Hello,

We mould plastic parts and assemble leisure electronics, and we want a foldable camera quadcopter drone to sell to people on holiday. We plan 100,000 a year. The factory cost, with one battery, should stay near 36 dollars.

It must weigh less than 250 g ready to fly, so that it stays in the lightest legal class. Folded, it goes into a bag pocket of 105 x 155 x 85 mm. We need 0.23 hours of hover on a charge, from a nominal 3.7 V, for which our test benches are set. Full thrust should be at least twice the weight, so that it copes with a breeze. Owners land badly: unfolded for flight, each foot must take 9 N without breaking.

The camera's view must go from level to straight down in two seconds, on command from the handset. Standing on flat ground, the camera must not touch it at any angle. The drone should hold its place indoors and outdoors, and notice a wall half a metre away on any of its four sides. The pilot must see from its lights which way it faces. It flies in dry weather from 0 to 40 °C.

Owners will carry spare batteries and change them without tools. A battery must not go in upside down, and it charges from an ordinary 5 V USB-C lead. Our 2.4 GHz handset stays as it is.

Two limits on our side. Our toolroom builds plain open-and-shut moulds; we can afford side slides on one of them at most. Assembly is by hand with screwdrivers, and we have no room for load-bearing joints that must cure.

Regards,
Product manager

# The design

I start with the weight, because everything hangs on it. I budget 175 g, or 1.72 N, which leaves 75 g to the legal limit. Each rotor then carries 0.43 N in hover, and 1.0 N at full power gives 4.0 / 1.72 = 2.3 times the weight.

**Big rotors in a small pocket**

The pocket is 105 mm wide. A frame that doesn't fold could have two rotors of 52 mm side by side at most. I want 116 mm discs, and ideal hover power goes with one over the diameter, so the small rotors would turn 14 minutes into about 6. The arms must fold.

The blades must fold too. A folded front motor stands at y = 95, measured from the folded rear motors toward the tail. A rigid 116 mm propeller lying along the body would end at 153, and the nose is at -36: 189 mm against 155. So each blade turns on its own pivot, 5.5 mm from the rotor's axis, and spin throws it straight.

With all four arms on one level, the centreline of the folded rear arm would pass 2 mm from the front arm's pivot axis. To clear it, the front pivots would move out beyond x = 42, while the body is only 36 mm wide from its middle. I therefore put the arms on two levels. The rear arms fold forward, low beside the hull; the front arms fold back, above them. The low rotors' blades reach about 38 mm above the ground, and the beams of the high arms begin at 42.4. The price is a 41 mm leg under each front motor, front rotors that stand 28 mm higher, and a fixed order: front arms open first, because their folded legs stand in the way of the rear blades. Open, the discs clear each other by 22 mm or more.

**Lift**

On a 116 mm disc, 0.43 N takes 1.8 W of ideal power. At about a third overall efficiency that is 5.5 W a rotor, 22 W in all, or 6 A at 3.7 V. For 0.23 h I need 1.38 Ah, so one 1,800 mAh cell leaves 23 %: 9 for the electronics' 0.7 A, 14 in reserve. At full thrust the ideal power is 6.3 W. If the blades turn that into 12.6 W at the shaft and 11,000 rpm, each motor must give 11 mN·m. A bought 1503 outrunner of 4,000 rpm/V gives 14 mN·m at 6 A for short bursts and 7 lasting, where hover needs 0.43 x 11 = 4.7. So it drives the rotor directly, on two small ball bearings. Voltage is tight: 11,000 rpm takes 2.75 V, and 4.6 A through the 0.22 ohm that 17 A when blocked implies takes 1.0 V, together just over 3.7 V even before the cell sags. Four motors at 6 A draw 24 A; the cell is rated 15C, or 27 A.

The blades are moulded PA6, which is tough when it hits something. Their steel screws have a 3 mm shoulder that seats on the motor's bell, so tightening them can't clamp the blade: 0.2 mm of end play remains.

**Arms that open by hand**

Motors or opening springs in the hinges would cost money on every drone to save the owner a few seconds. I leave them out. A stainless leaf spring, 0.5 mm thick, drops its nose into a notch of the hub at each end of the swing. I estimate its hold at 70 mN·m, against the 14 mN·m that a motor can react into its arm. The ends of slots in the shells are the stops.

Carbon tubes would be stiff, but they need bonded ends, which the assembly line can't do, or clamps, which add pieces. Each arm is one PC-ABS moulding with hub, motor pod and foot: an open channel, closed by a screwed cover after the leads are in. It leaves a plain two-plate mould. A landing puts 9 N x 70 mm = 0.63 N·m into a front hub, where the leads need a gap. A 1.5 mm web on the other side joins the arm's inner wall to the pivot sleeve. I put the peak stress at 43 MPa against a yield of 55, to be proved on samples. The rear hub takes 9 N x 74 mm = 0.67 N·m; its stress is still to be worked out.

**A camera close to the ground**

The tilt axis is 17 mm above the ground. With the axis in the housing's seam, the lower edge of the face would swing down to 2.2 mm. I move the axis 2.5 mm forward, and the least gap becomes 4.3 mm. A servo in the hull would need a linkage, so I put a 1.7 g servo inside the housing, beside the camera, where it turns itself against a key in the yoke. The moving mass is below 10 g and its centre within 10 mm of the axis: at most 1 mN·m, against 5 rated. At 60 degrees a second, 90 degrees take 1.5 s.

**Seeing walls cheaply**

Four ranging sensors would each need a chip and a window. Instead a turret on the back has four plain infrared diodes, fired in turn, and one receiver. A plated cone in the tip of a dark dome turns echoes from all sides down onto it. For holding its place the drone has a downward camera, a satellite receiver with compass, and a barometer. Two lit eyes mark the nose. From behind neither shows, so a red lamp stands in the belly cover's tail, behind a notch in the cover's rim.

**Shells for plain moulds**

At this volume the body is moulded ABS, with 1.1 mm walls and about one degree of draft. The one mould with slides goes to the upper shell, whose nose band and eye bores face sideways. I set both bores at 45 degrees, so that they lie along two slides at right angles. Every other moulding opens straight. Where it needs a side window, either the parting runs through it, or core and cavity shut on each other along edges that lean 3 degrees. The lower shell is the frame; a belly cover traps the rear hubs and holds the video board. Slots let air in; in dry weather I need no seals.

Glue alone would have to hold the dome, the nose eyes and both cameras against a push inward, and the service socket against its plug. I give each a moulded stop, so that the glue only prevents rattling. Two legs under the dome stand on the turret's board. Ribs of the lower shell stand behind the eyes, the downward camera and the socket, and two ribs in the camera's back half stand behind the front one. The socket's window is 0.24 to 0.4 mm narrower on each side than the socket, so the hull's front wall takes the pull of the plug.

**Battery and wires**

The pack, 34 x 16 x 80 mm, slides in from the tail and latches by a tongue cut from its own floor. Its end stands 5 mm out to be pinched. Two bevelled lower edges match filled corners in the bay's mouth, so an upside-down pack is refused. A USB-C charger sits in the pack, so spares charge alone. Two 1 mm brass blades enter a bought 30 A socket. They are stamped, as are the leaf springs.

Each motor's three leads run inside the arm and round the pivot sleeve, so folding winds them instead of kinking them. The front ones leave over the hub's rim into a loop above the main board.

**Putting it together**

Contacts and their keeper go into the lower shell first, then front springs, front arms and their screwed caps. With the caps on, the body can be turned over. The yoke with the camera is screwed underneath, then the belly cover with the rear arms. The main board goes in from above, and the motor and supply leads are soldered and the motors tried while it is open. The top, with turret and satellite receiver, closes with four screws from below. The front blades and the battery come last. Service goes the same way back: four screws open the top, and the ribbons have slack for it.

**Check against the brief**

- Mass: met on budget, 175 g; to be weighed.
- Folded size: met, 92 x 140 x 76 mm in 105 x 155 x 85.
- Hover of 0.23 h at 3.7 V: met by calculation; to be flown.
- Thrust: 2.3 times the weight by torque, but not quite at 3.7 V; whether twice is reached must be worked out with the cell's sag, and measured. Below twice, the motor needs more rpm/V.
- 9 N a foot: to be tested, on front and rear hubs; the camera touches first, see below.
- Camera travel: met, level to straight down in 1.5 s.
- Camera off the ground when standing: met, 4.3 mm unloaded, an estimated 3 mm once the legs and shells give under the weight.
- Holding place, walls at half a metre, 0 to 40 °C: to be tested.
- Lights: met from the front, and from behind by the red lamp, seen from below, level and up to 12 degrees above; missed from higher up, where the battery's end hides it: a pilot who stands 3 m behind at take-off, with eyes at 1.6 m, looks down at 28 degrees. A second red lamp must go above the battery, on the upper shell's tail. To be tested from the sides, where the open front arm's motor stands before the eye.
- Tool-free battery change, keyed pack: met. USB-C: the charger's board and opening are drawn, the receptacle isn't in the model yet.
- Existing 2.4 GHz handset: the main board has the radio; pairing to be tested. Whether it has a free control for the camera's tilt must be asked.
- One mould with slides: met.
- Hand assembly: met with screwdrivers, the blades' screws taking a 1.5 mm hexagon bit; leads are soldered.
- No load-bearing bonds: met; the dome, the nose eyes, both cameras and the service socket bear on moulded stops.
- 36 dollars: not costed; the parts list must be priced before release. Hand-opened arms, the single receiver and the plain moulds serve it.

Two weak spots stay open. In a hard landing the camera touches the ground, from about 3.4 N a foot at its lowest tilt. For 9 N the feet must grow, for which the pocket leaves 9 mm of height, or the arms stiffen. The open arms can rock by 1.2 to 1.5 mm at the motor in their hinge play, though thrust holds them to one side in flight; if the picture shakes, sleeve and post need a closer fit. A third is open too: a blocked motor may draw 17 A until its controller notices, since I spend nothing on current sensing. If the motor then fails to restart, the main board shuts off all four until the pilot starts them again.

The heat must be measured with the blades held fast before any drone is sold.

design.py (build123d, millimetres) builds the pieces and their assembly, and ends with product, the parts list, where each made piece names the folder of its shop programs. Its other words: bodies: what moves as one, the first standing still; joins: how the copies of a body hold; joints: a tree, each at 0 in the pose drawn; stops: copies that meet at the end of a range; cables: drawn only; order: each copy with the way it comes from, and how far; show: about six seconds of the product at work; bends: pressed aside as the other moves; limbs: a latch, tab or flap that bends as part of its piece; yearly: how many are made in a year; spec: the ratings, loads, sizes and flows of such a product; drives: what moves each axis; tools: tool points with their payload; balances: it walks, flies, swims or balances. Part 1 of 3:

FILE: design.py
"""Folding camera quadcopter, folded. The nose points to -y; left and right are as seen from the front."""
import math
from functools import cache

from build123d import *


# ---- Moulding and screws
WALL, THIN, DRAFT, RIB_DRAFT = 1.1, 1.0, 1.0, 0.6
COVE, ROOT_R = WALL / 2, 0.3  # inside corners of walls, and roots of ribs and bosses
SHUT_DRAFT = 3  # lean of a window's edges, along which core and cavity shut
BOSS_D, PILOT_D, CLEAR_D, HEAD_ROOM_D, TOWER_D = 3.8, 1.35, 1.9, 3.6, 5.6  # for 1.7 mm thread-forming screws
SMALL_BOSS_D, SMALL_PILOT_D, SMALL_CLEAR_D, SMALL_HEAD_ROOM_D, SMALL_TOWER_D = 3.2, 1.1, 1.6, 3.0, 4.9  # for 1.4 mm ones
PILOT_DEPTH, SMALL_PILOT_DEPTH = 4.7, 3.9
FINE_D, FINE_PITCH = 1.6, 0.35  # M1.6, in the motors
SIDES = (-1, 1)

# ---- Upper shell. Plans are the right half, as corners (x, y, radius).
SEAM_Z, SEAM_ARCH, ARCH_HALF, ARCH_END_Y = 43.3, 3.2, 24, 6  # the seam rises over the camera
TAIL_Y = 98.8
SEAM_PLAN = [(11, -35.7, 30), (25.2, -27, 14), (34.9, -6, 3), (35.9, 12, 150), (35.7, 34.5, 12), (23.5, 55, 10), (29.3, 68, 12), (29.3, 80.3, 15), (22.6, TAIL_Y, 4)]
BROW_Z, BROW_LEAN = 50, 22
BROW_PLAN = [(8, -35.4, 27), (20.8, -28.2, 27), (34.6, -6, 3), *[(x - 0.2, y - 0.2 * (y > 90), r) for x, y, r in SEAM_PLAN[3:]]]
CROWN_Z, CROWN_Y, CROWN_ALONG_R, CROWN_ACROSS_R = 56, 32, 750, 190
NOSE_Z, NOSE_SLOPE, NOSE_ACROSS_R = 57, 7.8, 140  # the facet ahead of the crease; its height is at y = 0
SPINE_RISE, SPINE_Z, SPINE_LEAN = 1.3, 55, 45
SPINE_PLAN = [(11.6, -10, 4), (21, 8, 6), (20.5, 55, 60), (16.5, 93, 7)]
VENT_Y, VENT_DEPTH, VENT_SLOTS, VENT_PITCH, VENT_BAR = -5, 1.3, 11, 2.4, 0.9  # the bars are the thinnest that fill
VENT_FLOOR = [(12.4, -21.2, 4), (15.9, -14.7, 3), (15.2, -10.2, 2), (12.9, VENT_Y, 0.5)]
VENT_RIM = [(15.2, -25.6, 5), (20.2, -15.2, 4), (19.2, -8.2, 3), (14.2, VENT_Y + 0.2, 0.5)]
VENT_FLOOR_Z, VENT_RIM_Z = 51.5, 57.5
VISOR_DEPTH, VISOR_END = 0.2, (29.6, -15)
EYE_AT, EYE_ANGLE = (24.9, -23.5, 46.4), 45  # the eyes' bores lie along the mould's slides
EYE_BORE, EYE_RING_D, EYE_FLANGE_D, EYE_PAD, EYE_WALL = 3.2, 4, 4.4, 2.9, 2
SCOOP_SIZE, SCOOP_DEPTH, ISLAND_SIZE, ISLAND_DEPTH, SCOOP_SLANT = (7, 2.45), 0.95, (5.4, 1.7), 0.5, 9
RING_PROUD, RING_TURN, RING_TIP = 0.2, 14, 9
LAMP_BACK, LAMP_W, LAMP_H, LAMP_T, LAMP_PAD = 6.8, 9, 5.6, 1.0, (2.6, -1)  # lamp boards behind the eyes
BUTTON_Y, BUTTON_D, BUTTON_Z, BUTTON_TOP_Z, BUTTON_TRAVEL, BUTTON_PLAY = 60, 8, 54.6, 57.1, 0.25, 0.3
SWITCH_W, SWITCH_H, PLUNGER_D, PLUNGER_H, PLUNGER_GRIP = 4.5, 3, 2.5, 4, 2  # 4.5 x 4.5 x 7 tactile switch, with the button pressed on it
GPS_Y, GPS_SEAT_Z, GPS_PATCH, TAPE_SIZE, TAPE_T = 84.5, 52.8, 18, 17, 1.0
GUIDE_X = 13.5  # ribs that keep the battery down

# ---- Lower shell and belly cover
TRAY_DEPTH = 2.0
TRAY_FLOOR_Z = SEAM_Z - TRAY_DEPTH + WALL
HULL_Z, HULL_FRONT_Y, WAIST, HIP = 24, 1, 18.8, 27.8
HULL_FLOOR_Z = HULL_Z + WALL
HULL_FORE = [(25.1, HULL_FRONT_Y, 3), (25.1, 6.5, 5), (WAIST, 12.5, 6), (WAIST, 57, 10), (HIP, 68, 9)]
HULL_PLAN = [*HULL_FORE, (HIP, 80, 14), (21.5, TAIL_Y - 1.5, 3)]  # behind the nose
BELLY_PLAN = [*HULL_FORE, (HIP, 86, 9)]
BELLY_Z = 13.3
BELLY_FLOOR_Z = BELLY_Z + WALL
BELLY_RIB_X, BELLY_RIB_Y, BELLY_RIB_H, SLOT_W = (-15, -7.5, -4.5, -1.5, 1.5, 4.5, 7.5, 15), (16, 53), 0.7, 1.2
BELLY_VENT_X, BELLY_VENT_L = range(-12, 13, 3), 16
LIP_SPANS = [(-5, 2), (52, 61)]
SHELL_SCREWS, SHELL_BOSS_Z = [(27, -10), (21.6, 88.1)], 46.8
BELLY_SCREW, YOKE_SCREW, YOKE_PAD = (20, 4.1), (10.5, 7.5), 2.4
BOARD_Z, BOARD_T, BOARD_SCREWS = 47.2, 1.0, [(21.3, -8), (20.3, 41.5), (20.3, 63.5)]
BOARD_PLAN = [(17.3, -14, 2), (24, -9.5, 2), (24, -6.3, 2), (17.3, -3.5, 1), (17.3, 37.4, 1), (23.2, 39.2, 2), (23.2, 43.8, 2), (17.3, 45.6, 1),
              (17.3, 57.5, 1), (23.2, 61.5, 2), (23.2, 70, 2)]
STOP_PEG, STOP_PEG_D, STOP_PEG_L, BUTTRESS_D = (22, 82.4), 3, 3, 5.2  # behind the stop of each open rear arm
LEAD_HATCH = (-11, 11, 12.8, 18.4)
BAY_VENTS = [(-12, 12, y, y + 17) for y in (28, 48)]  # let air from the belly's slots reach the battery
PORT_W, PORT_H, PORT_L, PORT_LAND = 7.4, 3.4, 5.5, 0.4
PORT_Y = HULL_FRONT_Y + WALL + 0.1  # the service socket stands behind the front wall, which takes the pull of its plug
WIFI_Y, WIFI_Z, WIFI_SIZE, WIFI_SCREWS = 37, 18.6, (27, 28, 0.8), [(-11, -11.5), (11, 11.5)]
FLOW_Y = 60  # downward camera
TAIL_LAMP_Y, TAIL_LAMP_H, TAIL_WINDOW = 83.9, 9.4, (3, 16.5)  # the red lamp's board, and its window: half the width, and the sill
BAROMETER_AT, FOAM_SIZE, FOAM_T = (0, 45.4), 5, 3
PHASE_X, PHASE_Y, PHASE_PITCH = 15.6, {"front": 26, "rear": 49.6}, 7.8  # solder holes of the motor leads
SUPPLY_PAD, ANTENNA_PAD = (3.5, 13), (0, -12.6)
SOCKETS = {"servo": (-17, -1.5), "service": (-17, 6.5), "video": (17, 7), "lamp": (6.5, -13.7), "turret": (0, 34.6), "satellite": (10, 68.9)}  # their mouths
SOCKET_Z, PLUG_PITCH, RIBBON_PITCH = 1.5, 1.0, 1.27  # JST SH sockets

# ---- Battery
PACK_Y, PACK_Z, PACK_W, PACK_L, PACK_H, PACK_SEAM, BAY_PLAY = 24, HULL_FLOOR_Z + 0.1, 34, 80, 16, 9.8, 0.15
PACK_FLOOR, PACK_KEY, KEY_PLAY = 1.25, 2.4, 0.25  # the floor is the latch's spring; its two bevelled edges key the pack in the bay's mouth
PACK_SCREWS = [(12, 3.9), (12, 71.5)]  # the rear pair also holds the charger
TOWER_WEB_W = 4.4  # joins each front tower to the front wall
BAY_RIB_Y, BAY_RIB_RAMP = (27, 39, 50), 3  # centre the pack before it meets the contacts
CELL_SIZE, CELL_Y, STEP_W, STEP_H = (30, 50, 12), 7.6, 0.5, 0.5
LATCH_W, LATCH_ROOT, LATCH_TIP, LATCH_CATCH, CATCH_PLAY, BARB_L, BARB_H = 16, 57.6, 77.6, 69.4, 0.35, 4, 0.9
THUMB_RIB_Y, THUMB_RIB_H, GRIP_Y, GRIP_H = (74.75, 76.95), 2.2, 78.4, 0.8  # the pack is pinched between these, behind the tail
CHARGER_Z, CHARGER_T, CHARGER_Y, CHARGER_SCREW = 5.6, 0.8, (64.6, 78.8), PACK_SCREWS[1]
CHARGE_LAMP, PACK_VENT_X, PACK_VENT_Y = (9.2, 76.4), range(-6, 7, 3), (62, 72)
CELL_PADS = [(10.4, 66.2), (-7.8, 66.2), (-10.4, 66.2)]  # plus, minus, thermistor
USB_W, USB_H = 9.4, 3.4  # opening for a USB-C receptacle
CONTACT_X, CONTACT_Z, CONTACT_T, CONTACT_H, CONTACT_REACH = 3, 31.3, 1.0, 4.6, 4.5
SOCKET_SIZE, SOCKET_LAND_X, SOCKET_FLANGE, SOCKET_FUNNEL = (12, 6, 7), (-4.5, 0, 4.5), (14.6, 1.05, 2.5), (0.5, 1)  # flange: width, from and to; funnel: a side, deep
CONTACT_TAIL, CONTACT_STEM, CONTACT_HOLE, CONTACT_PLAY, CONTACT_POINT = -8.5, (-3.15, -1.45, -5), (-6.1, 0, 1.4), 0.1, (1.8, 0.9)
BULKHEAD_TOP_Z = 35
KEEPER_Z, KEEPER_Y, KEEPER_HALF, KEEPER_SCREW, KEEPER_RIB_X, KEEPER_RAMP = 42.3, (18.6, 33), 16, (13.2, 21.2), 10, 3.5

# ---- Arms. An arm lies along x from its hub, its outer side toward +y, its underside on z = 0.
HUB_R, HUB_H, HUB_PLAY = 6.8, 8, 0.05
PIVOT_D, SLEEVE_BORE, SLEEVE_D, NEST_H, NEST_D, SPIGOT_D = 5.9, 6, 8.2, 4.8, 3.88, 3.7
CAP_D, CAP_FLAT, LEAD_GAP_AT, LEAD_GAP = 10.1, 1.5, 211, 102  # cap of a front hinge, and the sector in which the leads pass it
CAP_GATE_X = 4.4  # a flat on the cap's rim keeps its gate's vestige off the upper shell's ring
ARM_WALL, ARM_RIM, COVER_H = 1.2, 7.1, 1.0
ARM_BEVEL, ARM_TUCK, STOP_PLAY = 0.6, 0.1, 0.03  # the draft tucks an arm's sides in, from its rim to its bevelled lower edges
COVER_BOSS_Z, COVER_LIP_L, COVER_LIP_X = 2.9, 16, (6, -24)  # lips from the hub and from the motor
WEB_TOP = 7.5  # a front arm's inner wall runs on through its hub to the sleeve
BRACE_PITCH, BRACE_COUNT, BRACE_T, BRACE_TOP, BRACE_COVE = 7, 3, 1.1, 4.2, 0.4  # zigzag ribs on each side of the cover's screw
POD_D, POD_BOTTOM, POD_TOP = 19, -1.5, 8.3
FOOT_ROOT = (7, 8.8)
MOTOR_Z, MOTOR_PCD, MOTOR_TURN = 6.3, 12, 20  # two M1.6 threads in the base of a 1503 motor
FRONT = dict(hub=(28.6, 25), motor=(35.6, 95), z=TRAY_FLOOR_Z + HUB_PLAY, swing=132, toe=(5.2, 6), toe_at=(0, 0), screw=38, wall=1.5,
             inner=[(3, -0.8), (65, -3.2)], outer=[(1, 5.2), (13, 10.2), (65, 4.8)])
REAR = dict(hub=(21, 72.5), motor=(36, 0), z=BELLY_FLOOR_Z + HUB_PLAY, swing=110, toe=(5, 6.4), toe_at=(0.8, -0.7), screw=38, wall=ARM_WALL,
            inner=[(2, -5.3), (70, -4.2)], outer=[(2, 5.3), (70, 4.2)])  # hub
KINDS = {"front": FRONT, "rear": REAR}
SPRING_SPAN, SPRING_END, SPRING_T, SPRING_H, SEAT_T = 22, 1.0, 0.5, 4, 1.6  # detent leaf, 36 N/mm
BEND_R, BEND_ANGLE, BEND_FLAT, NOTCH_DEPTH, PRELOAD = 2, 30, 0.6, 0.3, 0.35  # its nose holds the arm with about 70 mN m
SPRING_GUIDE, SPRING_GUIDE_D, NOTCH_RAMP = 8.5, 1.6, (0.65, 1.15)  # the leaf stands free behind two pegs until the hub's ramp bends it
NOTCH_R = BEND_R + SPRING_T
NOSE_RISE = (BEND_R + NOTCH_R) * (1 - math.cos(math.radians(BEND_ANGLE))) + BEND_FLAT * math.sin(math.radians(BEND_ANGLE))

# ---- Motors and blades
BELL_D, BELL_BOTTOM, BELL_TOP, BELL_WALL, BELL_CAP = 18.5, 2.6, 10, 0.5, 1.8
WINDOW_SIZE, WINDOW_R, WINDOW_ANGLES = (5.5, 4.1), 5.6, (54, 126, 234, 306)
COIL_SECTIONS, BASE_T = [(3.9, 2.6), (6.7, 4.2)], 2  # radius and width of a winding
STATOR_D, STATOR_H, STATOR_Z, TEETH, POLES, SHAFT_D, TUBE_D = 15, 3, 3.9, 9, 12, 1.5, 5.2
BEARING_D, BEARING_W, BEARING_ZS = 4, 2, (0.2, 4.9)  # 681X
PIVOT_R, ROOT_D, ROOT_H, POST_H, BLADE_SCREW_Z, END_PLAY = 5.5, 6.8, 2.8, 2.9, 2.4, 0.2
SHOULDER_D, SHOULDER_THREAD = 3, 1.7  # the steel shoulder of each pivot screw seats on the bell, so that no plastic is clamped
WAFER_D, WAFER_H, LINK_W, LINK_T, LINK_SCREW_Z, LINK_HEAD_D, HEX_KEY = 5, 0.6, 6.2, 1.1, 3.6, 4, 1.5
LINK_LOW = ROOT_H + END_PLAY * 1.5 - BLADE_SCREW_Z
# from the pivot, leading edge, trailing edge, height, pitch, thickness
BLADE_ROWS = [(2, 2.2, -2.2, 1.3, 0, 1.6), (5.5, 2.9, -3.3, 1.3, 13, 1.5), (10, 5.4, -5.2, 1.4, 23, 1.25), (16, 6.8, -6, 1.3, 23, 1.1), (23, 6.7, -6, 0.9, 21, 1.05),
              (31, 6, -5.7, 0.2, 18, 1.0), (39, 5.2, -5.2, -0.6, 16, 0.9), (46, 4.2, -4.6, -1.4, 15, 0.85), (50.5, 2.8, -3.6, -1.9, 14, 0.8), (52.5, 1, -2.2, -2.2, 14, 0.75)]
BLADE_EDGE, CAMBER = 0.62, 0.025
# name, kind, side, way of turning (+1: anticlockwise from above), angle of the pivots, how far the outer and the inner blade point inward
ROTORS = [("front left", "front", -1, 1, 25, 18, 9), ("front right", "front", 1, -1, -25, 18, 9),
          ("rear left", "rear", -1, -1, -8, 5, 0), ("rear right", "rear", 1, 1, -16, 3, -1)]
# how far the outer and the inner blade swing, toward the other one and the long way round, until they meet it, its post or the link
BLADE_SWING = {"front left": [(0.7, -216.5), (-0.7, 235.5)], "front right": [(-0.7, 216.5), (0.7, -235.5)],
               "rear left": [(-3.9, 220.5), (4.3, -234)], "rear right": [(2.7, -242.5), (-3.1, 211)]}

# ---- Camera. Its housing looks along z, with y up.
YOKE_Y, TILT_Z, TILT, TILT_RANGE = -20, 17, 10, 90
AXLE_LEAD = 2.5  # the axis lies ahead of the housing's seam and the cheeks' centre, so that the face swings 4.3 clear of the ground
TILT_Y = YOKE_Y - AXLE_LEAD
CASE_W, CASE_LOW, CASE_HIGH, CASE_R, CASE_BACK, CASE_SHOULDER, CASE_FRONT = 28.2, -9.6, 12.4, 3, -10.5, 9.6, 12.7
FACE_W, FACE_H, FACE_Y, FACE_R, FACE_RIM, FACE_T = 22.4, 15.6, 1, 1, 0.75, 0.3
LENS_AT, LENS_D, MODULE_W, MODULE_H = (-6.4, 4.1), 6.4, 8, 4.5
TRUNNION_D, TRUNNION_BORE, TRUNNION_END, LUG_HALF = 5.7, 3.8, 16.4, 4  # the hollow one, on the left
SERVO_X, SERVO_Y, SERVO_T = (-3.4, 12.4), (-3.1, 10.4), 6.2
SPLINE_D, SPLINE_ROOT_D, SPLINE_TEETH, SPLINE_L = 3, 2.6, 15, 2.7  # the servo's output
COUPLER_D, COUPLER_X, COUPLER_HUB, COUPLER_FLATS = 5, (12.5, 21.8), 3.6, 2  # the right trunnion
POCKET_H = 2  # round the camera module
KEY_X, CRADLE_X, SERVO_STOP_Y, CASE_TAB_X, CHEEK_TAB_Y = (18.2, 19.6), (1, 10), (3.5, 8.5), (-7.5, -2), (8, 12)
CASE_SCREW = (7.5, -6.2)
CHEEK_X, CHEEK_R, CHEEK_BACK, CHEEK_TOP, CHEEK_HEEL, CHEEK_EDGE = (14.6, 23.3), 10.1, 20.5, 7.8, -4, 3.3
CHEEK_SCREW, CHEEK_SEAT = (17.8, -7.4), 2.4
CHEEK_WEB_Y = -5.6  # ahead of this, each lower boss is joined to its cheek's inner corner
BRIDGE_Y, BRIDGE_LOW, TONGUE_HALF, TONGUE_END, TONGUE_LIP = 14, -2.35, 15.4, 31.5, 24

# ---- Obstacle turret, about the middle of its seam
TURRET_Y, TURRET_Z, TURRET_LOW, TURRET_HIGH, TURRET_CROWN_R = 31.5, 66.8, -4.8, 4.2, 260
TURRET_HALF_L, TURRET_HALF_W = 18.5, 18.3
TURRET_PLAN = [(9.4, -TURRET_HALF_L, 1.6), (14.3, -13, 1.6), (15.2, 0, 20), (14.3, 13, 1.6), (9.4, TURRET_HALF_L, 1.6)]
TAB_PLAN = [(17, -5, 0.5), (TURRET_HALF_W, -3.7, 0.5), (TURRET_HALF_W, 3.7, 0.5), (17, 5, 0.5)]
NECK_PLAN = [(8, -15.8, 4), (13, -8.5, 4), (13, 8.5, 4), (8, 15.8, 4)]
NECK_FOOT = [(7, -15.6, 4), (11.8, -8.3, 4), (11.8, 8.3, 4), (7, 15.6, 4)]
NECK_SEAT_Z, NECK_KNEE = 56.2, -6.5
BEZEL_D, BEZEL_BORE, BEZEL_H, EMITTER_D, EMITTER_L, LEG_BEND, LEG_PITCH = 5.9, 4.3, 0.9, 3, 5.2, 2.3, 2.54
LEG_HOLE, LEG_STUB = 0.9, 1
DOME_Y, DOME_D, DOME_TOP, DOME_SEAT, DOME_FLANGE = 6.5, 5.7, 8.7, 2.4, 0.6
RECEIVER_SIZE, RECEIVER_LENS, RECEIVER_H, RECEIVER_SPAN = (4, 5, 2.3), 3.4, 4, 7.2  # IRM-H638T
SHROUD_SIZE, SHROUD_WALL, REFLECTOR_RIM = (8.2, 7.1), 1.0, 0.8
TURRET_BOARD_Z, TURRET_BOARD_T, TURRET_SCREW = -2.9, 0.8, (6.7, 6.8)
TURRET_BOARD_PLAN = [(7.5, -15, 1), (12.2, -10, 1), (12.2, -3.1, 0.6), (14.6, -3.1, 0.6), (14.6, 3.1, 0.6), (12.2, 3.1, 0.6), (12.2, 10, 1), (7.5, 15, 1)]
NECK_HATCH = (-4.5, 4.5, -2, 2)


# ---- Drawing helpers
def tan(degrees):
    return math.tan(math.radians(degrees))


def turned(x, y, degrees):
    c, s = math.cos(math.radians(degrees)), math.sin(math.radians(degrees))
    return x * c - y * s, x * s + y * c


def both(half):
    """A whole plan from its right half."""
    return [*half, *[(-x, y, r) for x, y, r in reversed(half)]]


def pair(x, y):
    return [(side * x, y) for side in SIDES]


def rect(x0, x1, y0, y1, r=0):
    return [(x1, y0, r), (x1, y1, r), (x0, y1, r), (x0, y0, r)]


def outline(corners, inset=0.0, z=0.0, lift=None):
    """A polygon with rounded corners, drawn in by inset, at height z; lift(x, y) raises it out of its plane."""
    points = [Vector(c[0], c[1], z) for c in corners]
    way = math.copysign(1, sum(a.X * b.Y - b.X * a.Y for a, b in zip(points, points[1:] + points[:1])))
    bends = []
    for k, (p, corner) in enumerate(zip(points, corners)):
        a, b = (p - points[k - 1]).normalized(), (points[(k + 1) % len(points)] - p).normalized()
        turn = math.atan2(a.cross(b).Z, a.dot(b))
        p += Vector(-a.Y - b.Y, a.X + b.X) * (way * inset / (1 + a.dot(b)))
        r = max(corner[2] - inset * way * math.copysign(1, turn), 0.2) if corner[2] else 0
        reach = r * math.tan(abs(turn) / 2)
        bends.append((p - a * reach, p + (b - a).normalized() * r * (1 / math.cos(turn / 2) - 1), p + b * reach, r))
    edges = []
    for (start, middle, end, r), after in zip(bends, bends[1:] + bends[:1]):
        edges += [Edge.make_three_point_arc(start, middle, end)] if r else []
        edges.append(Edge.make_line(end, after[0]))
    for k, edge in enumerate(edges if lift else []):
        samples = [edge @ (i / 8) for i in range(9)]
        if any(lift(p.X, p.Y) for p in samples):
            edges[k] = Edge.make_spline([p + Vector(0, 0, lift(p.X, p.Y)) for p in samples])
    return Wire(edges)


def stack(*rings):
    return Solid.make_loft(list(rings), ruled=True)


def slab(corners, z0, z1, inset=0.0):
    return Solid.extrude(Face(outline(corners, inset, z0)), (0, 0, z1 - z0))


def tapered(corners, z0, z1, inset=0.0, draft=DRAFT):
    """A drafted prism that has the plan's size at z0 and narrows toward z1."""
    return stack(outline(corners, inset, z0), outline(corners, inset + abs(z1 - z0) * tan(draft), z1))


def rib(corners, z0, z1, draft=RIB_DRAFT):
    """A drafted prism that has the plan's size at its tip z1."""
    return tapered(corners, z0, z1, -abs(z1 - z0) * tan(draft), draft)


def creases(shape, way, where):
    """The outside (+1) or inside (-1) corners whose middle lies where asked, and at which the skin turns by more than 30 degrees."""
    sides = {edge: [] for edge in shape.edges() if where(edge @ 0.5)}
    for face in shape.faces():
        for edge in face.edges():
            if edge in sides:
                sides[edge].append((face.normal_at(edge @ 0.5), edge % 0.5))
    return [edge for edge, ((first, along), *others) in sides.items() if others and way * first.get_signed_angle(others[0][0], along) > 30]


def coved(room, where, r=COVE):
    """Rounds edges of a room: they become the inside corners of the walls round it."""
    return room.solid().fillet(r, creases(room, 1, where)) if r else room


def rooted(part, where, r=ROOT_R):
    """Fills inside corners of a part."""
    return part.solid().fillet(r, creases(part, -1, where)) if r else part


def level(z):
    return lambda p: abs(p.Z - z) < 0.01


def over(z):
    return lambda p: p.Z > z


def apart(p, at):
    """How far a point lies from an upright axis of the right side, or from its image."""
    return math.dist((abs(p.X), p.Y), at)


def within(corners, margin):
    plan = Face(outline(corners, -margin))
    return lambda p: plan.is_inside((p.X, p.Y, 0))


def post(x, y, d, z0, z1, draft=RIB_DRAFT):
    """A drafted boss or core pin of diameter d at its tip z1."""
    return Solid.make_cone(d / 2 + abs(z1 - z0) * tan(draft), d / 2, abs(z1 - z0), Plane((x, y, z0), z_dir=(0, 0, z1 - z0)))


def pin(x, y, d, z0, z1):
    return Solid.make_cylinder(d / 2, abs(z1 - z0), Plane((x, y, min(z0, z1))))


def axle(d, x0, x1):
    return Solid.make_cylinder(d / 2, abs(x1 - x0), Plane((min(x0, x1), 0, 0), x_dir=(0, 1, 0), z_dir=(1, 0, 0)))


def lead_in(x, y, d, z, way, size=0.3):
    """The chamfer at the mouth z of a hole that runs in the direction way."""
    return Solid.make_cone(d / 2 + size + 0.1, d / 2 - 0.1, size + 0.2, Plane((x, y, z - 0.1 * way), z_dir=(0, 0, way)))


def screw_seat(x, y, z_out, z_top, small=False):
    """Counterbore from below and clearance hole of a screw tower whose top is at z_top."""
    room, clear, floor = (SMALL_HEAD_ROOM_D, SMALL_CLEAR_D, THIN) if small else (HEAD_ROOM_D, CLEAR_D, WALL)
    return post(x, y, room, z_out - 0.5, z_top - floor) + pin(x, y, clear, z_top - floor - 0.2, z_top + 0.2)


def pilot(x, y, z, way, small=False, depth=None):
    """Cored hole for a thread-forming screw, with its lead-in."""
    d, usual = (SMALL_PILOT_D, SMALL_PILOT_DEPTH) if small else (PILOT_D, PILOT_DEPTH)
    return post(x, y, d - 0.05, z - 0.05 * way, z + way * (depth or usual)) + lead_in(x, y, d, z, way, 0.2)


def ramp(corners, x0, x1):
    """A prism along x, from corners (y, z)."""
    return Solid.extrude(Face(Wire.make_polygon([(x0, y, z) for y, z in corners])), (x1 - x0, 0, 0))


def mirrored(shapes):
    """The shapes of the right side, and their images on the left."""
    return [*shapes, *[s.mirror(Plane.YZ) for s in shapes]]


# ---- Where things stand
def arm_length(kind):
    return math.dist(KINDS[kind]["hub"], KINDS[kind]["motor"])


def arm_hand(kind, side):
    """+1 where the arm is as drawn, -1 where it is the mirror image."""
    return side if kind == "rear" else -side


def arm_place(kind, side):
    (hx, hy), (mx, my) = KINDS[kind]["hub"], KINDS[kind]["motor"]
    return Location((side * hx, hy, KINDS[kind]["z"]), (0, 0, math.degrees(math.atan2(my - hy, side * (mx - hx)))))


def on_arm(kind, side, x, y, z):
    return (arm_place(kind, side) * Pos(x, arm_hand(kind, side) * y, z)).position


def detent_angles(kind):
    """Where the spring's nose meets the hub when the arm is folded and when it is open."""
    (hx, hy), (mx, my) = KINDS[kind]["hub"], KINDS[kind]["motor"]
    folded = -90 - math.degrees(math.atan2(mx - hx, abs(my - hy)))
    return folded, folded - KINDS[kind]["swing"]


def spring_place(kind, side):
    hx, hy = KINDS[kind]["hub"]
    return Location((side * (hx - HUB_R + NOTCH_DEPTH + PRELOAD - NOSE_RISE), hy, KINDS[kind]["z"] - HUB_PLAY), (0, 0, 90 - 90 * side))


def cap_place(side):
    """On the top of a front pivot; x points to the middle of the leads' sector."""
    hx, hy = FRONT["hub"]
    return Location((side * hx, hy, FRONT["z"] + HUB_H + HUB_PLAY), (0, 0, 90 + side * (LEAD_GAP_AT - 90)))


def arm_edge(kind, edge, x):
    """The y of an arm's "inner" or "outer" edge at x."""
    (x0, y0), (x1, y1) = KINDS[kind][edge][-2:]
    return y0 + (y1 - y0) * (x - x0) / (x1 - x0)


def cover_screw(kind):
    x = KINDS[kind]["screw"]
    return x, arm_edge(kind, "inner", x) + KINDS[kind]["wall"] + SMALL_HEAD_ROOM_D / 2 + 0.15


def motor_place(kind, side):
    return arm_place(kind, side) * Location((arm_length(kind), 0, MOTOR_Z), (0, 0, arm_hand(kind, side) * MOTOR_TURN))


def bell_place(rotor):
    _, kind, side, _, angle, *_ = rotor
    return Location(motor_place(kind, side).position, (0, 0, angle))


def post_place(rotor, outer):
    return bell_place(rotor) * Pos(rotor[2] * (PIVOT_R if outer else -PIVOT_R), 0, BELL_TOP)


def blade_heading(rotor, outer):
    _, kind, side, _, _, outer_in, inner_in = rotor
    return (90 + side * (outer_in if outer else inner_in)) * (1 if kind == "rear" else -1)


def blade_place(rotor, outer):
    return Location(post_place(rotor, outer).position + Vector(0, 0, POST_H + END_PLAY / 2), (0, 0, blade_heading(rotor, outer)))


def blade_throw(rotor, outer):
    """How far a folded blade swings to stand straight out."""
    radial = rotor[4] + (0 if (rotor[2] > 0) == outer else 180)
    return (radial - blade_heading(rotor, outer) + 180) % 360 - 180


def eye_place(side):
    """z points out of the eye, y up."""
    x, y = turned(0, -1, side * EYE_ANGLE)
    return Plane((side * EYE_AT[0], *EYE_AT[1:]), x_dir=(-y, x, 0), z_dir=(x, y, 0)).location


YOKE_PLACE, TILT_PLACE = Pos(0, YOKE_Y, TILT_Z), Pos(0, TILT_Y, TILT_Z)
YOKE_AXLE, CASE_AXLE = Pos(0, -AXLE_LEAD, 0), Pos(0, 0, AXLE_LEAD)
CAMERA_PLACE = TILT_PLACE * Rot(90 + TILT, 0, 0) * CASE_AXLE.inverse()
TURRET_PLACE = Pos(0, TURRET_Y, TURRET_Z)
PACK_PLACE = Pos(0, PACK_Y, PACK_Z)
UPWARD = Rot(180, 0, 0)  # a screw that is driven from below
NECK_LOW = NECK_SEAT_Z - TURRET_Z
BOARD_TOP = BOARD_Z + BOARD_T
BUTTON_SEAT_Z = BOARD_TOP + SWITCH_H + PLUNGER_H - BUTTON_Z
BAY_TOP_Z = PACK_Z + PACK_H + BAY_PLAY
DOME_INNER_R = DOME_D / 2 - THIN - 0.08
DOME_CENTRE_Z = DOME_TOP - THIN - DOME_INNER_R
OPTICS = [(0, TURRET_HALF_W), (90, TURRET_HALF_L), (180, TURRET_HALF_W), (270, TURRET_HALF_L)]
LID_SCREWS = [(side * TURRET_SCREW[0], side * TURRET_SCREW[1]) for side in SIDES]
NECK_SCREWS = [(-x, y) for x, y in LID_SCREWS]
EMITTER_BACK = BEZEL_H - 0.3 - EMITTER_L  # from the turret's face to the back of the flange
EMITTER_LEGS = [[turned(face + EMITTER_BACK - LEG_BEND, side * LEG_PITCH / 2, angle) for side in SIDES] for angle, face in OPTICS]
TALL_BOSSES = [(BOARD_SCREWS[-1], BOARD_Z), (KEEPER_SCREW, KEEPER_Z)]  # on the hull's floor, cored from below
BLADES = [(rotor, outer) for rotor in ROTORS for outer in (True, False)]


# ---- Body
def arch(x, y):
    return SEAM_ARCH * math.cos(math.pi / 2 * (abs(x) / ARCH_HALF) ** 1.5) ** 2 if abs(x) < ARCH_HALF and y < ARCH_END_Y else 0


@cache
def below_seam(dz=0.0):
    """All that lies under the seam between the shells, or under a surface dz above it."""
    z = SEAM_Z + dz
    with BuildPart() as under:
        with BuildSketch(Plane.XZ.offset(-ARCH_END_Y)):
            with BuildLine():
                Spline([(x, z + arch(x, 0)) for x in range(-ARCH_HALF, ARCH_HALF + 1, 3)], tangents=[(1, 0), (1, 0)])
                Polyline((ARCH_HALF, z), (ARCH_HALF, z - 5), (-ARCH_HALF, z - 5), (-ARCH_HALF, z))
            make_face()
        extrude(amount=90)
        add(slab(rect(-120, 120, -90, 150), -20, z))
    return under.part


def crown_height(x, y):
    return CROWN_Z - (y - CROWN_Y) ** 2 / (2 * CROWN_ALONG_R) - x ** 2 / (2 * CROWN_ACROSS_R)


@cache
def crown(down=0.0):
    """All that lies under the doubly curved back, lowered by down."""
    half, sections = 45, []
    for y in (-50, CROWN_Y, 2 * CROWN_Y + 50):
        edge, top = crown_height(half, y) - down, crown_height(0, y) - down
        arc = Edge.make_bezier((-half, y, edge), (0, y, 2 * top - edge), (half, y, edge))
        sections.append(Wire([arc, *Wire.make_polygon([(half, y, edge), (half, y, top - 25), (-half, y, top - 25), (-half, y, edge)], close=False).edges()]))
    return Solid.make_loft(sections)


def nose_facet(down):
    x, y = turned(1, 0, NOSE_SLOPE)
    along, up = Vector(0, x, y), Vector(0, -y, x)
    return Solid.make_cylinder(NOSE_ACROSS_R - down, 190, Plane(Vector(0, 0, NOSE_Z) - up * NOSE_ACROSS_R - along * 60, x_dir=-up, z_dir=along))


def upper_walls(w):
    rings = [outline(both(SEAM_PLAN), w, SEAM_Z - 0.5), outline(both(BROW_PLAN), w, BROW_Z - 0.2 * w), outline(both(BROW_PLAN), w + 6 * tan(BROW_LEAN), BROW_Z + 6 - 0.2 * w),
             outline(both(BROW_PLAN), w + 6.2 * tan(BROW_LEAN), BROW_Z + 10)]
    return stack(*[outline(both(SEAM_PLAN), w - 0.05, SEAM_Z - 4)] * bool(w), *rings)


@cache
def upper_form(w=0.0, cove=0.0):
    """The upper shell's skin, or the room that lies w inside it."""
    lean = tan(SPINE_LEAN)
    back = coved(upper_walls(w) & crown(w), over(BROW_Z), cove)
    spine = stack(*[outline(both(SPINE_PLAN), 1.3 * w + dz * lean, SPINE_Z + dz) for dz in (-3.5 - 0.3 * w, 2.5)]) & crown(w - SPINE_RISE)
    recess = stack(outline(both(VENT_FLOOR), -w, VENT_FLOOR_Z - w), outline(both(VENT_RIM), -w - 0.5 * w * (w > 0), VENT_RIM_Z)) - crown(VENT_DEPTH + w)
    with BuildPart() as form:
        add(coved(back & nose_facet(w), over(BROW_Z), cove))
        add(coved(spine, over(VENT_FLOOR_Z), cove) & upper_walls(w + 1.5))
        add(recess, mode=Mode.SUBTRACT)
        add(coved(form.part, lambda p: p.Y < SPINE_PLAN[0][1] and p.Z > BROW_Z, cove), mode=Mode.REPLACE)
        add(TURRET_PLACE * rib_socket(both(NECK_FOOT), NECK_LOW - w, w), mode=Mode.SUBTRACT)
    return form.part


def rib_socket(corners, z, w):
    return tapered(corners, z + 4, z, -1.4 - w, 17)


def arm_sweep(kind, z_open, z_closed):
    """The slot that the right arm swings in. Its two leaning ends are the stops, and meet the arm near their root."""
    arm = KINDS[kind]
    stop, play = (ARM_BEVEL, STOP_PLAY - ARM_TUCK) if z_open > z_closed else (ARM_RIM, STOP_PLAY)
    folded = [arm["inner"][0], (32, arm_edge(kind, "inner", 32))]
    between = [turned(36, 0, arm["swing"] * k / 4) for k in (1, 2, 3)]
    opened = [turned(x, y, arm["swing"]) for x, y in [(32, arm_edge(kind, "outer", 32)), *reversed(arm["outer"][:-1])]]
    corners = [(*tuple(on_arm(kind, 1, x, y, 0))[:2], 0) for x, y in folded + between + opened]
    slot = tapered(corners, z_open, z_closed, -play - abs(z_open - arm["z"] - stop) * tan(SHUT_DRAFT), SHUT_DRAFT)
    return slot + post(*arm["hub"], 2 * HUB_R + 0.5, z_open, z_closed)


def front_slots():
    return mirrored([arm_sweep("front", SEAM_Z - 3, FRONT["z"] + HUB_H + 0.3)])


def vent_slots():
    xs = [(k - (VENT_SLOTS - 1) / 2) * VENT_PITCH for k in range(VENT_SLOTS)]
    half = (VENT_PITCH - VENT_BAR) / 2
    low, front, back = VENT_FLOOR_Z - 1, VENT_Y + 0.05, VENT_Y + 2.6
    tops = [crown_height(x, VENT_Y) + SPINE_RISE - THIN for x in xs]
    return [ramp([(front - (top - low) * tan(SHUT_DRAFT), low), (back, low), (back, top), (front, top)], x - half, x + half) for x, top in zip(xs, tops)]


def visor_zone(z0, z1):
    """The right half of the recessed band across the nose, as far out as its slide is drawn."""
    (x, y), (dx, dy) = VISOR_END, turned(0, -1, EYE_ANGLE)
    return slab([(0, y + 2, 0), (0, -110, 0), (x + 110 * dx, y + 110 * dy, 0), (x - 2.5 * dx, y - 2.5 * dy, 0)], z0, z1)


def almond(size):
    return eye_place(1) * Solid.extrude(Face(Wire(Edge.make_ellipse(*size, Plane.XY.offset(-5).rotated((0, 0, SCOOP_SLANT))))), (0, 0, 8))


def eye_bore():
    return eye_place(1) * pin(0, 0, EYE_BORE, -EYE_PAD - 0.3, 2)


def eye_scoop():
    """The almond groove round the right eye, with an island left standing in it."""
    with BuildPart() as scoop:
        add(almond(SCOOP_SIZE) - upper_walls(SCOOP_DEPTH))
        add(almond(ISLAND_SIZE) & upper_walls(ISLAND_DEPTH), mode=Mode.SUBTRACT)
    return scoop.part


def eye_ring(keep):
    """The right eye's ring, whose face is turned to the front and up, or the room over it."""
    face = Plane((0, 0, RING_PROUD), z_dir=(-tan(RING_TURN), tan(RING_TIP), 1))
    return eye_place(1) * pin(0, 0, EYE_RING_D, -EYE_WALL + 0.3, 3).split(face, keep)


def eye_pad(roof):
    """The wall is thicker behind the groove, and has a flat seat for the eye's flange."""
    half, lean = EYE_FLANGE_D / 2 + 0.3, (roof - EYE_AT[2] - EYE_FLANGE_D / 2) * tan(DRAFT)
    behind = eye_frame() * rib(rect(-SCOOP_SIZE[0] - 1, SCOOP_SIZE[0] + 1, -9, 7), roof, SEAM_Z - 5) - upper_walls(EYE_WALL)
    return [behind, eye_frame() * tapered(rect(-half, half, -9, EYE_PAD, 0.5), roof, EYE_AT[2] - half, -lean)]


def eye_frame():
    """Upright at the right eye, with y pointing inward."""
    return Location((*EYE_AT[:2], 0), (0, 0, EYE_ANGLE))


def spring_keepers(kind, z_root):
    """Two pegs that keep the right detent spring in its seats."""
    at = spring_place(kind, 1).position
    return [post(at.X - SPRING_T / 2, at.Y + end * (SPRING_SPAN - 2 * SPRING_END) / 2, 1.8, z_root, at.Z + SPRING_H + 0.3) for end in SIDES]


def spring_seats(kind):
    half = SPRING_SPAN / 2
    seat = rib(rect(-SPRING_T - SEAT_T, 1, half, half + SPRING_END + WALL + 0.15, 0.3), -0.3, SPRING_H - 0.5)
    guide = post(SPRING_GUIDE_D / 2 + 0.12, SPRING_GUIDE, SPRING_GUIDE_D, -0.3, SPRING_H - 0.5)
    guide = guide.chamfer(0.4, None, [guide.edges().sort_by(Axis.Z)[-1]])
    seat -= spring_room()
    return [spring_place(kind, 1) * s for one in (seat, guide) for s in (one, one.mirror(Plane.XZ))]


def spring_room():
    """Each end of the leaf bears on a back wall that has a lead-in, and is free to turn."""
    half = SPRING_SPAN / 2 + SPRING_END + 0.15
    return stack(*[outline(rect(-SPRING_T - flare, 1.2, -half, half), 0, z) for flare, z in ((0, 0), (0, SPRING_H - 1.3), (0.5, SPRING_H - 0.3))])


def flatted(shape, x):
    return shape - slab(rect(x, x + 3, -4, 4), -HUB_H, HUB_H)


def pivot_post(kind):
    """A front post carries the hinge cap, and its height sets the hub's end play; a rear one takes the lower shell's spigot."""
    (x, y), z = KINDS[kind]["hub"], KINDS[kind]["z"]
    tip = z + HUB_H + (HUB_PLAY if kind == "front" else -0.3)
    stem = post(x, y, PIVOT_D - 2 * (tip - z) * tan(RIB_DRAFT), z - HUB_PLAY - 0.3, tip)
    nest = cap_place(1) * flatted(post(0, 0, NEST_D, 0.2, z + NEST_H - tip), CAP_FLAT + 0.08) if kind == "front" else post(x, y, NEST_D, tip + 0.2, z + NEST_H)
    return stem.chamfer(0.25, None, [stem.edges().sort_by(Axis.Z)[-1]]) - nest


def thrust_ring(z_root):
    (x, y), z = REAR["hub"], REAR["z"] + HUB_H + HUB_PLAY
    return post(x, y, 2 * HUB_R - 0.4, z_root, z) - post(x, y, 2 * HUB_R - 2.6, z - 0.1, z_root + 0.1)


def lead_gap(z0, z1):
    """The sector of a front hinge, in its cap's frame, in which the motor's leads leave over the hub's rim."""
    return slab([(0, 0, 0), *[(*turned(2 * HUB_R, 0, a * LEAD_GAP / 2), 0) for a in (-1, 0, 1)]], z0, z1)


def cap_socket(height):
    """The upper shell's ring round the right hinge cap: it steadies the top of the post."""
    with BuildPart() as ring:
        add(post(0, 0, 2 * HUB_R - 0.4, height, 0.1))
        add([pin(0, 0, CAP_D + 0.06, 0, height + 1), lead_in(0, 0, CAP_D + 0.06, 0.1, 1), lead_gap(-1, height + 1)], mode=Mode.SUBTRACT)
    return cap_place(1) * ring.part


def make_hinge_cap():
    """Keeps a front arm on its post, so that the body can be turned over and wired before the top goes on."""
    tip = NEST_H - HUB_H - HUB_PLAY
    with BuildPart() as cap:
        add(pin(0, 0, CAP_D, 0, WALL))
        chamfer(cap.edges().sort_by(Axis.Z)[-1], 0.3)
        add(lead_gap(-1, WALL + 1) - pin(0, 0, SLEEVE_D - 0.2, -2, WALL + 2), mode=Mode.SUBTRACT)
        add(slab(rect(-CAP_D, -CAP_GATE_X, -CAP_D, CAP_D), -1, WALL + 1), mode=Mode.SUBTRACT)
        spigot = post(0, 0, SPIGOT_D, 0, tip, DRAFT)
        add(flatted(spigot.chamfer(0.25, None, [spigot.edges().sort_by(Axis.Z)[0]]), CAP_FLAT))
        add(pilot(0, 0, tip, 1), mode=Mode.SUBTRACT)
    return cap.part


def roof_roots():
    """Where the features under the upper shell's roof stand on it, and the radius there."""
    seat = within(both(NECK_PLAN), 2)
    return [(lambda p: p.Z > BROW_Z and any(PILOT_D < apart(p, at) < BOSS_D / 2 + 0.4 for at in SHELL_SCREWS), ROOT_R),  # screw bosses
            (lambda p: p.Z > GPS_SEAT_Z and max(abs(p.X), abs(p.Y - GPS_Y)) < GPS_PATCH / 2 - 0.3, ROOT_R),  # the tape's lands
            (lambda p: abs(abs(p.X) - GUIDE_X) < 0.8 and BUTTON_Y < p.Y < TAIL_Y - 1 and SEAM_Z + 0.7 < p.Z < crown_height(p.X, p.Y) + 0.4, ROOT_R),  # ribs over the battery
            (lambda p: p.Z < NECK_SEAT_Z - 0.1 and seat(p - Vector(0, TURRET_Y)), ROOT_R),  # the turret's seat
            (lambda p: apart(p, (0, BUTTON_Y)) < BUTTON_D, ROOT_R),  # the button's collar
            (lambda p: p.Z > BROW_Z + 1 and apart(p, FRONT["hub"]) < HUB_R + 0.2, 0.2)]  # rings round the hinge caps

@cache
def make_upper_shell():
    roof = CROWN_Z + 2
    with BuildPart() as inside:
        add([post(x, y, BOSS_D, roof, SHELL_BOSS_Z, DRAFT) for x, y in SHELL_SCREWS])
        add([cap_socket(roof - FRONT["z"] - HUB_H), *spring_keepers("front", roof)])
        patch = GPS_PATCH / 2 + 0.1  # ribs that square the satellite module, and with it the compass
        add([rib(rect(patch, patch + THIN, GPS_Y + end * 6 - 1.5, GPS_Y + end * 6 + 1.5), roof, GPS_SEAT_Z - TAPE_T - 2) for end in SIDES])
        add([rib(rect(4, 7, GPS_Y + end * (patch + THIN / 2) - THIN / 2, GPS_Y + end * (patch + THIN / 2) + THIN / 2), roof, GPS_SEAT_Z - TAPE_T - 2) for end in SIDES])
        add(rib(rect(GUIDE_X - 0.45, GUIDE_X + 0.45, GPS_Y - 6, TAIL_Y - 0.9), roof, BAY_TOP_Z))
        for end in SIDES:  # slotted posts for the lamp board
            jaw = rib(rect(LAMP_W / 2 - 0.6, LAMP_W / 2 + 1.15, LAMP_BACK - LAMP_T - 1.05, LAMP_BACK + 1.05, 0.3), roof, EYE_AT[2] + 0.2)
            jaw -= slab(rect(0, LAMP_W / 2 + 0.15, LAMP_BACK - LAMP_T - 0.1, LAMP_BACK + 0.1), EYE_AT[2] - 1, EYE_AT[2] + LAMP_H / 2)
            add(eye_frame() * (jaw if end > 0 else jaw.mirror(Plane.YZ)))
        mirror(about=Plane.YZ)
        add(post(0, BUTTON_Y, BUTTON_D + 2.6, roof, BUTTON_Z + BUTTON_PLAY))
        half = GPS_PATCH / 2 - 1
        add([slab(rect(x - 0.5, x + 0.5, GPS_Y - half, GPS_Y + half, 0.4), GPS_SEAT_Z, roof) for x in (-half, -half / 3, half / 3, half)])  # lands for the tape
        add(upper_form(WALL / 2), mode=Mode.INTERSECT)
    with BuildPart() as shell:
        add(upper_form())
        room = upper_form(WALL, COVE) - mirrored(eye_pad(roof))
        add(coved(room, lambda p: p.Z > BROW_Z + 1 and apart(p, EYE_AT[:2]) < SCOOP_SIZE[0]), mode=Mode.SUBTRACT)
        add(below_seam(), mode=Mode.SUBTRACT)
        add([s - upper_walls(VISOR_DEPTH) for s in mirrored([visor_zone(SEAM_Z - 1, BROW_Z - 0.3)])], mode=Mode.SUBTRACT)
        add(mirrored([eye_scoop()]) + front_slots() + vent_slots(), mode=Mode.SUBTRACT)
        add([inside.part, *mirrored([eye_ring(Keep.BOTTOM)])])
        add(mirrored([eye_ring(Keep.TOP), eye_bore()]), mode=Mode.SUBTRACT)
        half = mouth_half(BAY_TOP_Z) - 2 * BAY_PLAY
        add(slab(rect(-half, half, TAIL_Y - 1.1, TAIL_Y - 0.15), BAY_TOP_Z, SEAM_Z + 0.5))  # closes the bay over the battery
        add([pilot(x, y, SHELL_BOSS_Z, 1) for at in SHELL_SCREWS for x, y in pair(*at)], mode=Mode.SUBTRACT)
        add([pin(0, BUTTON_Y, BUTTON_D + 0.4, BUTTON_Z - 1, roof), lead_in(0, BUTTON_Y, BUTTON_D + 0.4, BUTTON_Z + BUTTON_PLAY, 1, 0.4)], mode=Mode.SUBTRACT)
        add([pin(x, TURRET_Y + y, CLEAR_D, NECK_SEAT_Z - 2, roof) for x, y in NECK_SCREWS], mode=Mode.SUBTRACT)
        add(Pos(0, TURRET_Y) * slab(rect(*NECK_HATCH, 1), NECK_SEAT_Z - 2, roof), mode=Mode.SUBTRACT)
        for root, r in roof_roots():
            add(rooted(shell.part, root, r), mode=Mode.REPLACE)
    return shell.part


def hull(w, top):
    return stack(outline(both(HULL_PLAN), w, HULL_Z + w), outline(both(HULL_PLAN), w - (top - HULL_Z - w) * tan(RIB_DRAFT), top))


@cache
def lower_form(w=0.0, cove=0.0):
    """The lower shell's skin, or the room that lies w inside it and reaches above the seam."""
    plan, top, in_hull = both(SEAM_PLAN), SEAM_Z + SEAM_ARCH + 5, within(both(HULL_PLAN), 0.5)
    with BuildPart() as form:
        if w:
            add(stack(outline(plan, 2.6, SEAM_Z - 4), *[outline(plan, w + inset, SEAM_Z + dz, arch) for inset, dz in ((0.7, w - TRAY_DEPTH - 0.2), (0, -0.3))], outline(plan, w, top)))
            add(coved(form.part - below_seam(w - TRAY_DEPTH), lambda p: p.Z < SEAM_Z + arch(p.X, p.Y) and not in_hull(p), cove), mode=Mode.REPLACE)
            add(coved(hull(w, top - 1), level(HULL_Z + w), cove))
        else:
            add(stack(outline(plan, 1.1, SEAM_Z - 4), *[outline(plan, inset, SEAM_Z + dz, arch) for inset, dz in ((1.05, -TRAY_DEPTH - 0.2), (0.3, -1.45), (-0.05, 0.3))], outline(plan, -0.1, top)))
            tray = slab(rect(-50, 50, -50, 110), HULL_Z, top + 1) - below_seam(-TRAY_DEPTH)
            add(rooted(tray + hull(w, top - 1), in_hull, cove), mode=Mode.INTERSECT)  # the corner under the tray carries the front arms
            add(hull(w, top - 1))
            add(below_seam(), mode=Mode.INTERSECT)
    return form.part


def key_bevels(y0, y1, inset):
    """What the two bevels take from the pack's lower edges, in its frame; inset moves them inward."""
    x = PACK_W / 2 - PACK_KEY - inset
    return mirrored([Solid.extrude(Face(Wire.make_polygon([(x - 2, y0, -2), (x + 8, y0, -2), (x + 8, y0, 8)])), (0, y1 - y0, 0))])


def mouth_half(z):
    """The bay's mouth widens upward from the pack's bevels, where it guides the pack."""
    return PACK_W / 2 + BAY_PLAY + (z - PACK_Z - PACK_KEY) * tan(SHUT_DRAFT)


def bay_mouth():
    """Its lower corners are filled, so that it refuses a pack that is upside down."""
    mouth = rib(rect(-mouth_half(HULL_FLOOR_Z), mouth_half(HULL_FLOOR_Z), TAIL_Y - 8, TAIL_Y + 8), SEAM_Z + 5, HULL_FLOOR_Z, SHUT_DRAFT)
    return mouth - [PACK_PLACE * bevel for bevel in key_bevels(0, 2 * PACK_L, -KEY_PLAY)]


def bay_rib(y):
    crest, wall = PACK_W / 2 + BAY_PLAY, WAIST - WALL / 2
    return rib([(crest, y - 0.6, 0), (wall, y - 1, 0), (wall, y + 0.6 + BAY_RIB_RAMP, 0), (crest, y + 0.6, 0)], HULL_FLOOR_Z - 0.3, PACK_Z + PACK_SEAM + 1)


def tray_slots():
    return mirrored([arm_sweep("front", SEAM_Z + 9, TRAY_FLOOR_Z)])


def port_window():
    """Narrower than the socket behind it, which gets a square corner to stand in."""
    half, corner = PORT_W / 2 - PORT_LAND, PORT_W / 2 + 0.05
    return [rib(rect(-half, half, HULL_FRONT_Y - 3, PORT_Y), HULL_Z - 1, HULL_FLOOR_Z + PORT_H - PORT_LAND, SHUT_DRAFT),
            slab(rect(-corner, corner, PORT_Y - 0.05, PORT_Y + COVE), HULL_FLOOR_Z - 0.05, HULL_FLOOR_Z + COVE + 0.1)]


@cache
def make_lower_shell():
    plan, (hx, hy) = both(SEAM_PLAN), REAR["hub"]
    low, tray_low = HULL_FLOOR_Z - 0.3, TRAY_FLOOR_Z - 0.3
    blade_low = CONTACT_Z - CONTACT_H / 2
    with BuildPart() as shell:
        add(lower_form(0, COVE))
        add(lower_form(WALL, COVE), mode=Mode.SUBTRACT)
        # lip that locates the upper shell
        lip = slab(plan, tray_low, SEAM_Z + 1.2, WALL + 0.15) + slab(plan, tray_low, SEAM_Z, WALL - 0.3)
        lip -= slab(plan, tray_low - 1, SEAM_Z + 2, WALL + 1.25)
        add([lip & slab(rect(-50, 50, y0, y1), 0, 60) for y0, y1 in LIP_SPANS])
        add([bay_mouth(), *tray_slots()], mode=Mode.SUBTRACT)
        # towers, bosses and hinge parts
        add(mirrored([post(x, y, TOWER_D, low if y > hy else tray_low, SHELL_BOSS_Z) for x, y in SHELL_SCREWS]))
        add(mirrored([pivot_post("front"), *spring_seats("front")]))
        add(mirrored([post(*at, BOSS_D, tray_low, BOARD_Z) for at in BOARD_SCREWS[:-1]] + [post(*at, BOSS_D + 0.6, low, z) for at, z in TALL_BOSSES]))
        add(mirrored([post(x, y, BOSS_D, low, HULL_Z + PILOT_DEPTH + THIN) for x, y in (BELLY_SCREW, YOKE_SCREW)]))
        add(mirrored([rib(rect(x - w / 2, x + w / 2, HULL_FRONT_Y + WALL / 2, y), low, HULL_Z + PILOT_DEPTH + THIN - 0.1) for (x, y), w in ((BELLY_SCREW, BOSS_D - 0.2), (YOKE_SCREW, WALL))]))
        add(mirrored([post(hx, hy, SPIGOT_D, HULL_Z + 0.3, REAR["z"] + NEST_H, DRAFT), thrust_ring(HULL_Z + 0.3) - pin(hx, hy, 2 * HUB_R - 2.7, 0, 60), *spring_keepers("rear", HULL_Z + 0.3)]))
        peg = post(*STOP_PEG, STOP_PEG_D - 0.06, HULL_Z + 0.3, HULL_Z - STOP_PEG_L)
        add(mirrored([peg.chamfer(0.4, None, [peg.edges().sort_by(Axis.Z)[0]]), *[bay_rib(y) for y in BAY_RIB_Y]]))
        # stops behind the service socket, the nose eyes and the downward camera
        port_back, eye_back = PORT_Y + PORT_L + 0.1, EYE_PAD + THIN + 0.1
        add(mirrored([rib(rect(2.6, 3.8, port_back, port_back + 3), low, HULL_FLOOR_Z + 2.5),
                      eye_frame() * rib(rect(-2, 2, eye_back, eye_back + 1.3), tray_low, EYE_AT[2] - 1.2),
                      rib(rect(2.1, 3.1, FLOW_Y - 2.5, FLOW_Y + 10), HULL_Z + 0.3, BELLY_FLOOR_Z + MODULE_H + 0.1)]))
        # bulkhead of the battery bay; each contact lies in two slotted walls, with its stem between them
        lean = (BULKHEAD_TOP_Z - low) * tan(RIB_DRAFT)
        add(rib(rect(-WAIST + 0.7, WAIST - 0.7, PACK_Y - lean - WALL, PACK_Y - lean), low, BULKHEAD_TOP_Z))
        half, stem, slot = CONTACT_X + CONTACT_T + 1, PACK_Y + CONTACT_STEM[0] - CONTACT_PLAY, (CONTACT_T + CONTACT_PLAY) / 2
        add(rib(rect(-half - WALL, half + WALL, stem - WALL, PACK_Y - WALL / 2), low, BULKHEAD_TOP_Z) - rib(rect(-half, half, stem + 0.04, PACK_Y), BULKHEAD_TOP_Z + 0.1, low - 0.1))
        add(rooted(shell.part, lambda p: LEAD_HATCH[3] < p.Y < PACK_Y + 0.1 and abs(p.X) < WAIST - WALL / 2), mode=Mode.REPLACE)
        add(rooted(shell.part, lambda p: level(TRAY_FLOOR_Z)(p) and apart(p, FRONT["hub"]) < PIVOT_D), mode=Mode.REPLACE)
        add([rib(rect(x - slot, x + slot, stem - 2 * WALL, PACK_Y + 1), BULKHEAD_TOP_Z + 1, blade_low) for x, _ in pair(CONTACT_X, 0)], mode=Mode.SUBTRACT)
        add([screw_seat(x, y, HULL_Z if y > hy else SEAM_Z - TRAY_DEPTH, SHELL_BOSS_Z) for at in SHELL_SCREWS for x, y in pair(*at)], mode=Mode.SUBTRACT)
        add([screw_seat(x, y, SEAM_Z - TRAY_DEPTH, FRONT["z"] + NEST_H) for x, y in pair(*FRONT["hub"])], mode=Mode.SUBTRACT)
        add([post(x, y, 2.2, HULL_Z - 0.1, z - PILOT_DEPTH - WALL) for at, z in TALL_BOSSES for x, y in pair(*at)], mode=Mode.SUBTRACT)
        add([pilot(x, y, BOARD_Z, -1) for at in BOARD_SCREWS for x, y in pair(*at)] + [pilot(x, y, KEEPER_Z, -1) for x, y in pair(*KEEPER_SCREW)], mode=Mode.SUBTRACT)
        add([pilot(x, y, HULL_Z, 1) for at in (BELLY_SCREW, YOKE_SCREW) for x, y in pair(*at)], mode=Mode.SUBTRACT)
        add([pilot(x, y, REAR["z"] + NEST_H, 1) for x, y in pair(hx, hy)], mode=Mode.SUBTRACT)
        # ways for the leads and the air, and the latch's window
        add([slab(rect(*hatch, 2), HULL_Z - 1, HULL_FLOOR_Z + 0.5) for hatch in (LEAD_HATCH, *BAY_VENTS)], mode=Mode.SUBTRACT)
        way = (pin(hx, hy, 2 * HUB_R - 2.8, HULL_Z - 1, HULL_FLOOR_Z + 0.5) - pin(hx, hy, BOSS_D + 2, 0, 60)) & slab(rect(hx - 1.5, hx + 9, hy + 0.5, hy + 9), 0, 60)
        add(mirrored([way]), mode=Mode.SUBTRACT)
        add(slab(rect(-LATCH_W / 2 - 1, LATCH_W / 2 + 1, PACK_Y + LATCH_CATCH - BARB_L - 0.5, PACK_Y + LATCH_CATCH + CATCH_PLAY, 0.6), HULL_Z - 1, HULL_FLOOR_Z + 0.5), mode=Mode.SUBTRACT)
        add(port_window(), mode=Mode.SUBTRACT)
    return shell.part


def make_contact_keeper():
    """Two fins close the contacts' slots, and two ramped ribs keep the pack's nose down."""
    (front, rear), low = KEEPER_Y, BAY_TOP_Z - KEEPER_Z
    with BuildPart() as keeper:
        with BuildSketch():
            add(Face(outline(rect(-KEEPER_HALF, KEEPER_HALF, front, rear, 2))))
            with Locations(*pair(*KEEPER_SCREW)):
                Circle(CLEAR_D / 2, mode=Mode.SUBTRACT)
        extrude(amount=WALL, dir=(0, 0, 1))
        fin = rib(rect(CONTACT_X - THIN / 2, CONTACT_X + THIN / 2, PACK_Y + CONTACT_STEM[0] - WALL, PACK_Y - 0.2), 0.3, CONTACT_Z + CONTACT_H / 2 + 0.05 - KEEPER_Z)
        add(mirrored([fin, ramp([(PACK_Y, 0), (PACK_Y, low), (rear - KEEPER_RAMP, low), (rear, 0)], KEEPER_RIB_X - WALL / 2, KEEPER_RIB_X + WALL / 2)]))
    return keeper.part


@cache
def belly_form(w=0.0):
    plan, edge = both(BELLY_PLAN), 1.2 - 0.6 * w
    lean = (HULL_Z - BELLY_Z) * tan(DRAFT)
    return stack(outline(plan, w + lean + edge, BELLY_Z + w), outline(plan, w + lean, BELLY_Z + w + edge), outline(plan, w, HULL_Z + bool(w)))


def belly_slots():
    half = TONGUE_HALF + 0.1
    tongue = rib(rect(-half, half, HULL_FRONT_Y - 4, HULL_FRONT_Y + 4), HULL_Z + 2, BELLY_FLOOR_Z, SHUT_DRAFT)
    wide, sill = TAIL_WINDOW
    window = rib(rect(-wide, wide, TAIL_LAMP_Y, TAIL_LAMP_Y + 6), HULL_Z + 2, sill, SHUT_DRAFT)
    return [tongue, window, *mirrored([arm_sweep("rear", HULL_Z + 2, BELLY_FLOOR_Z)])]
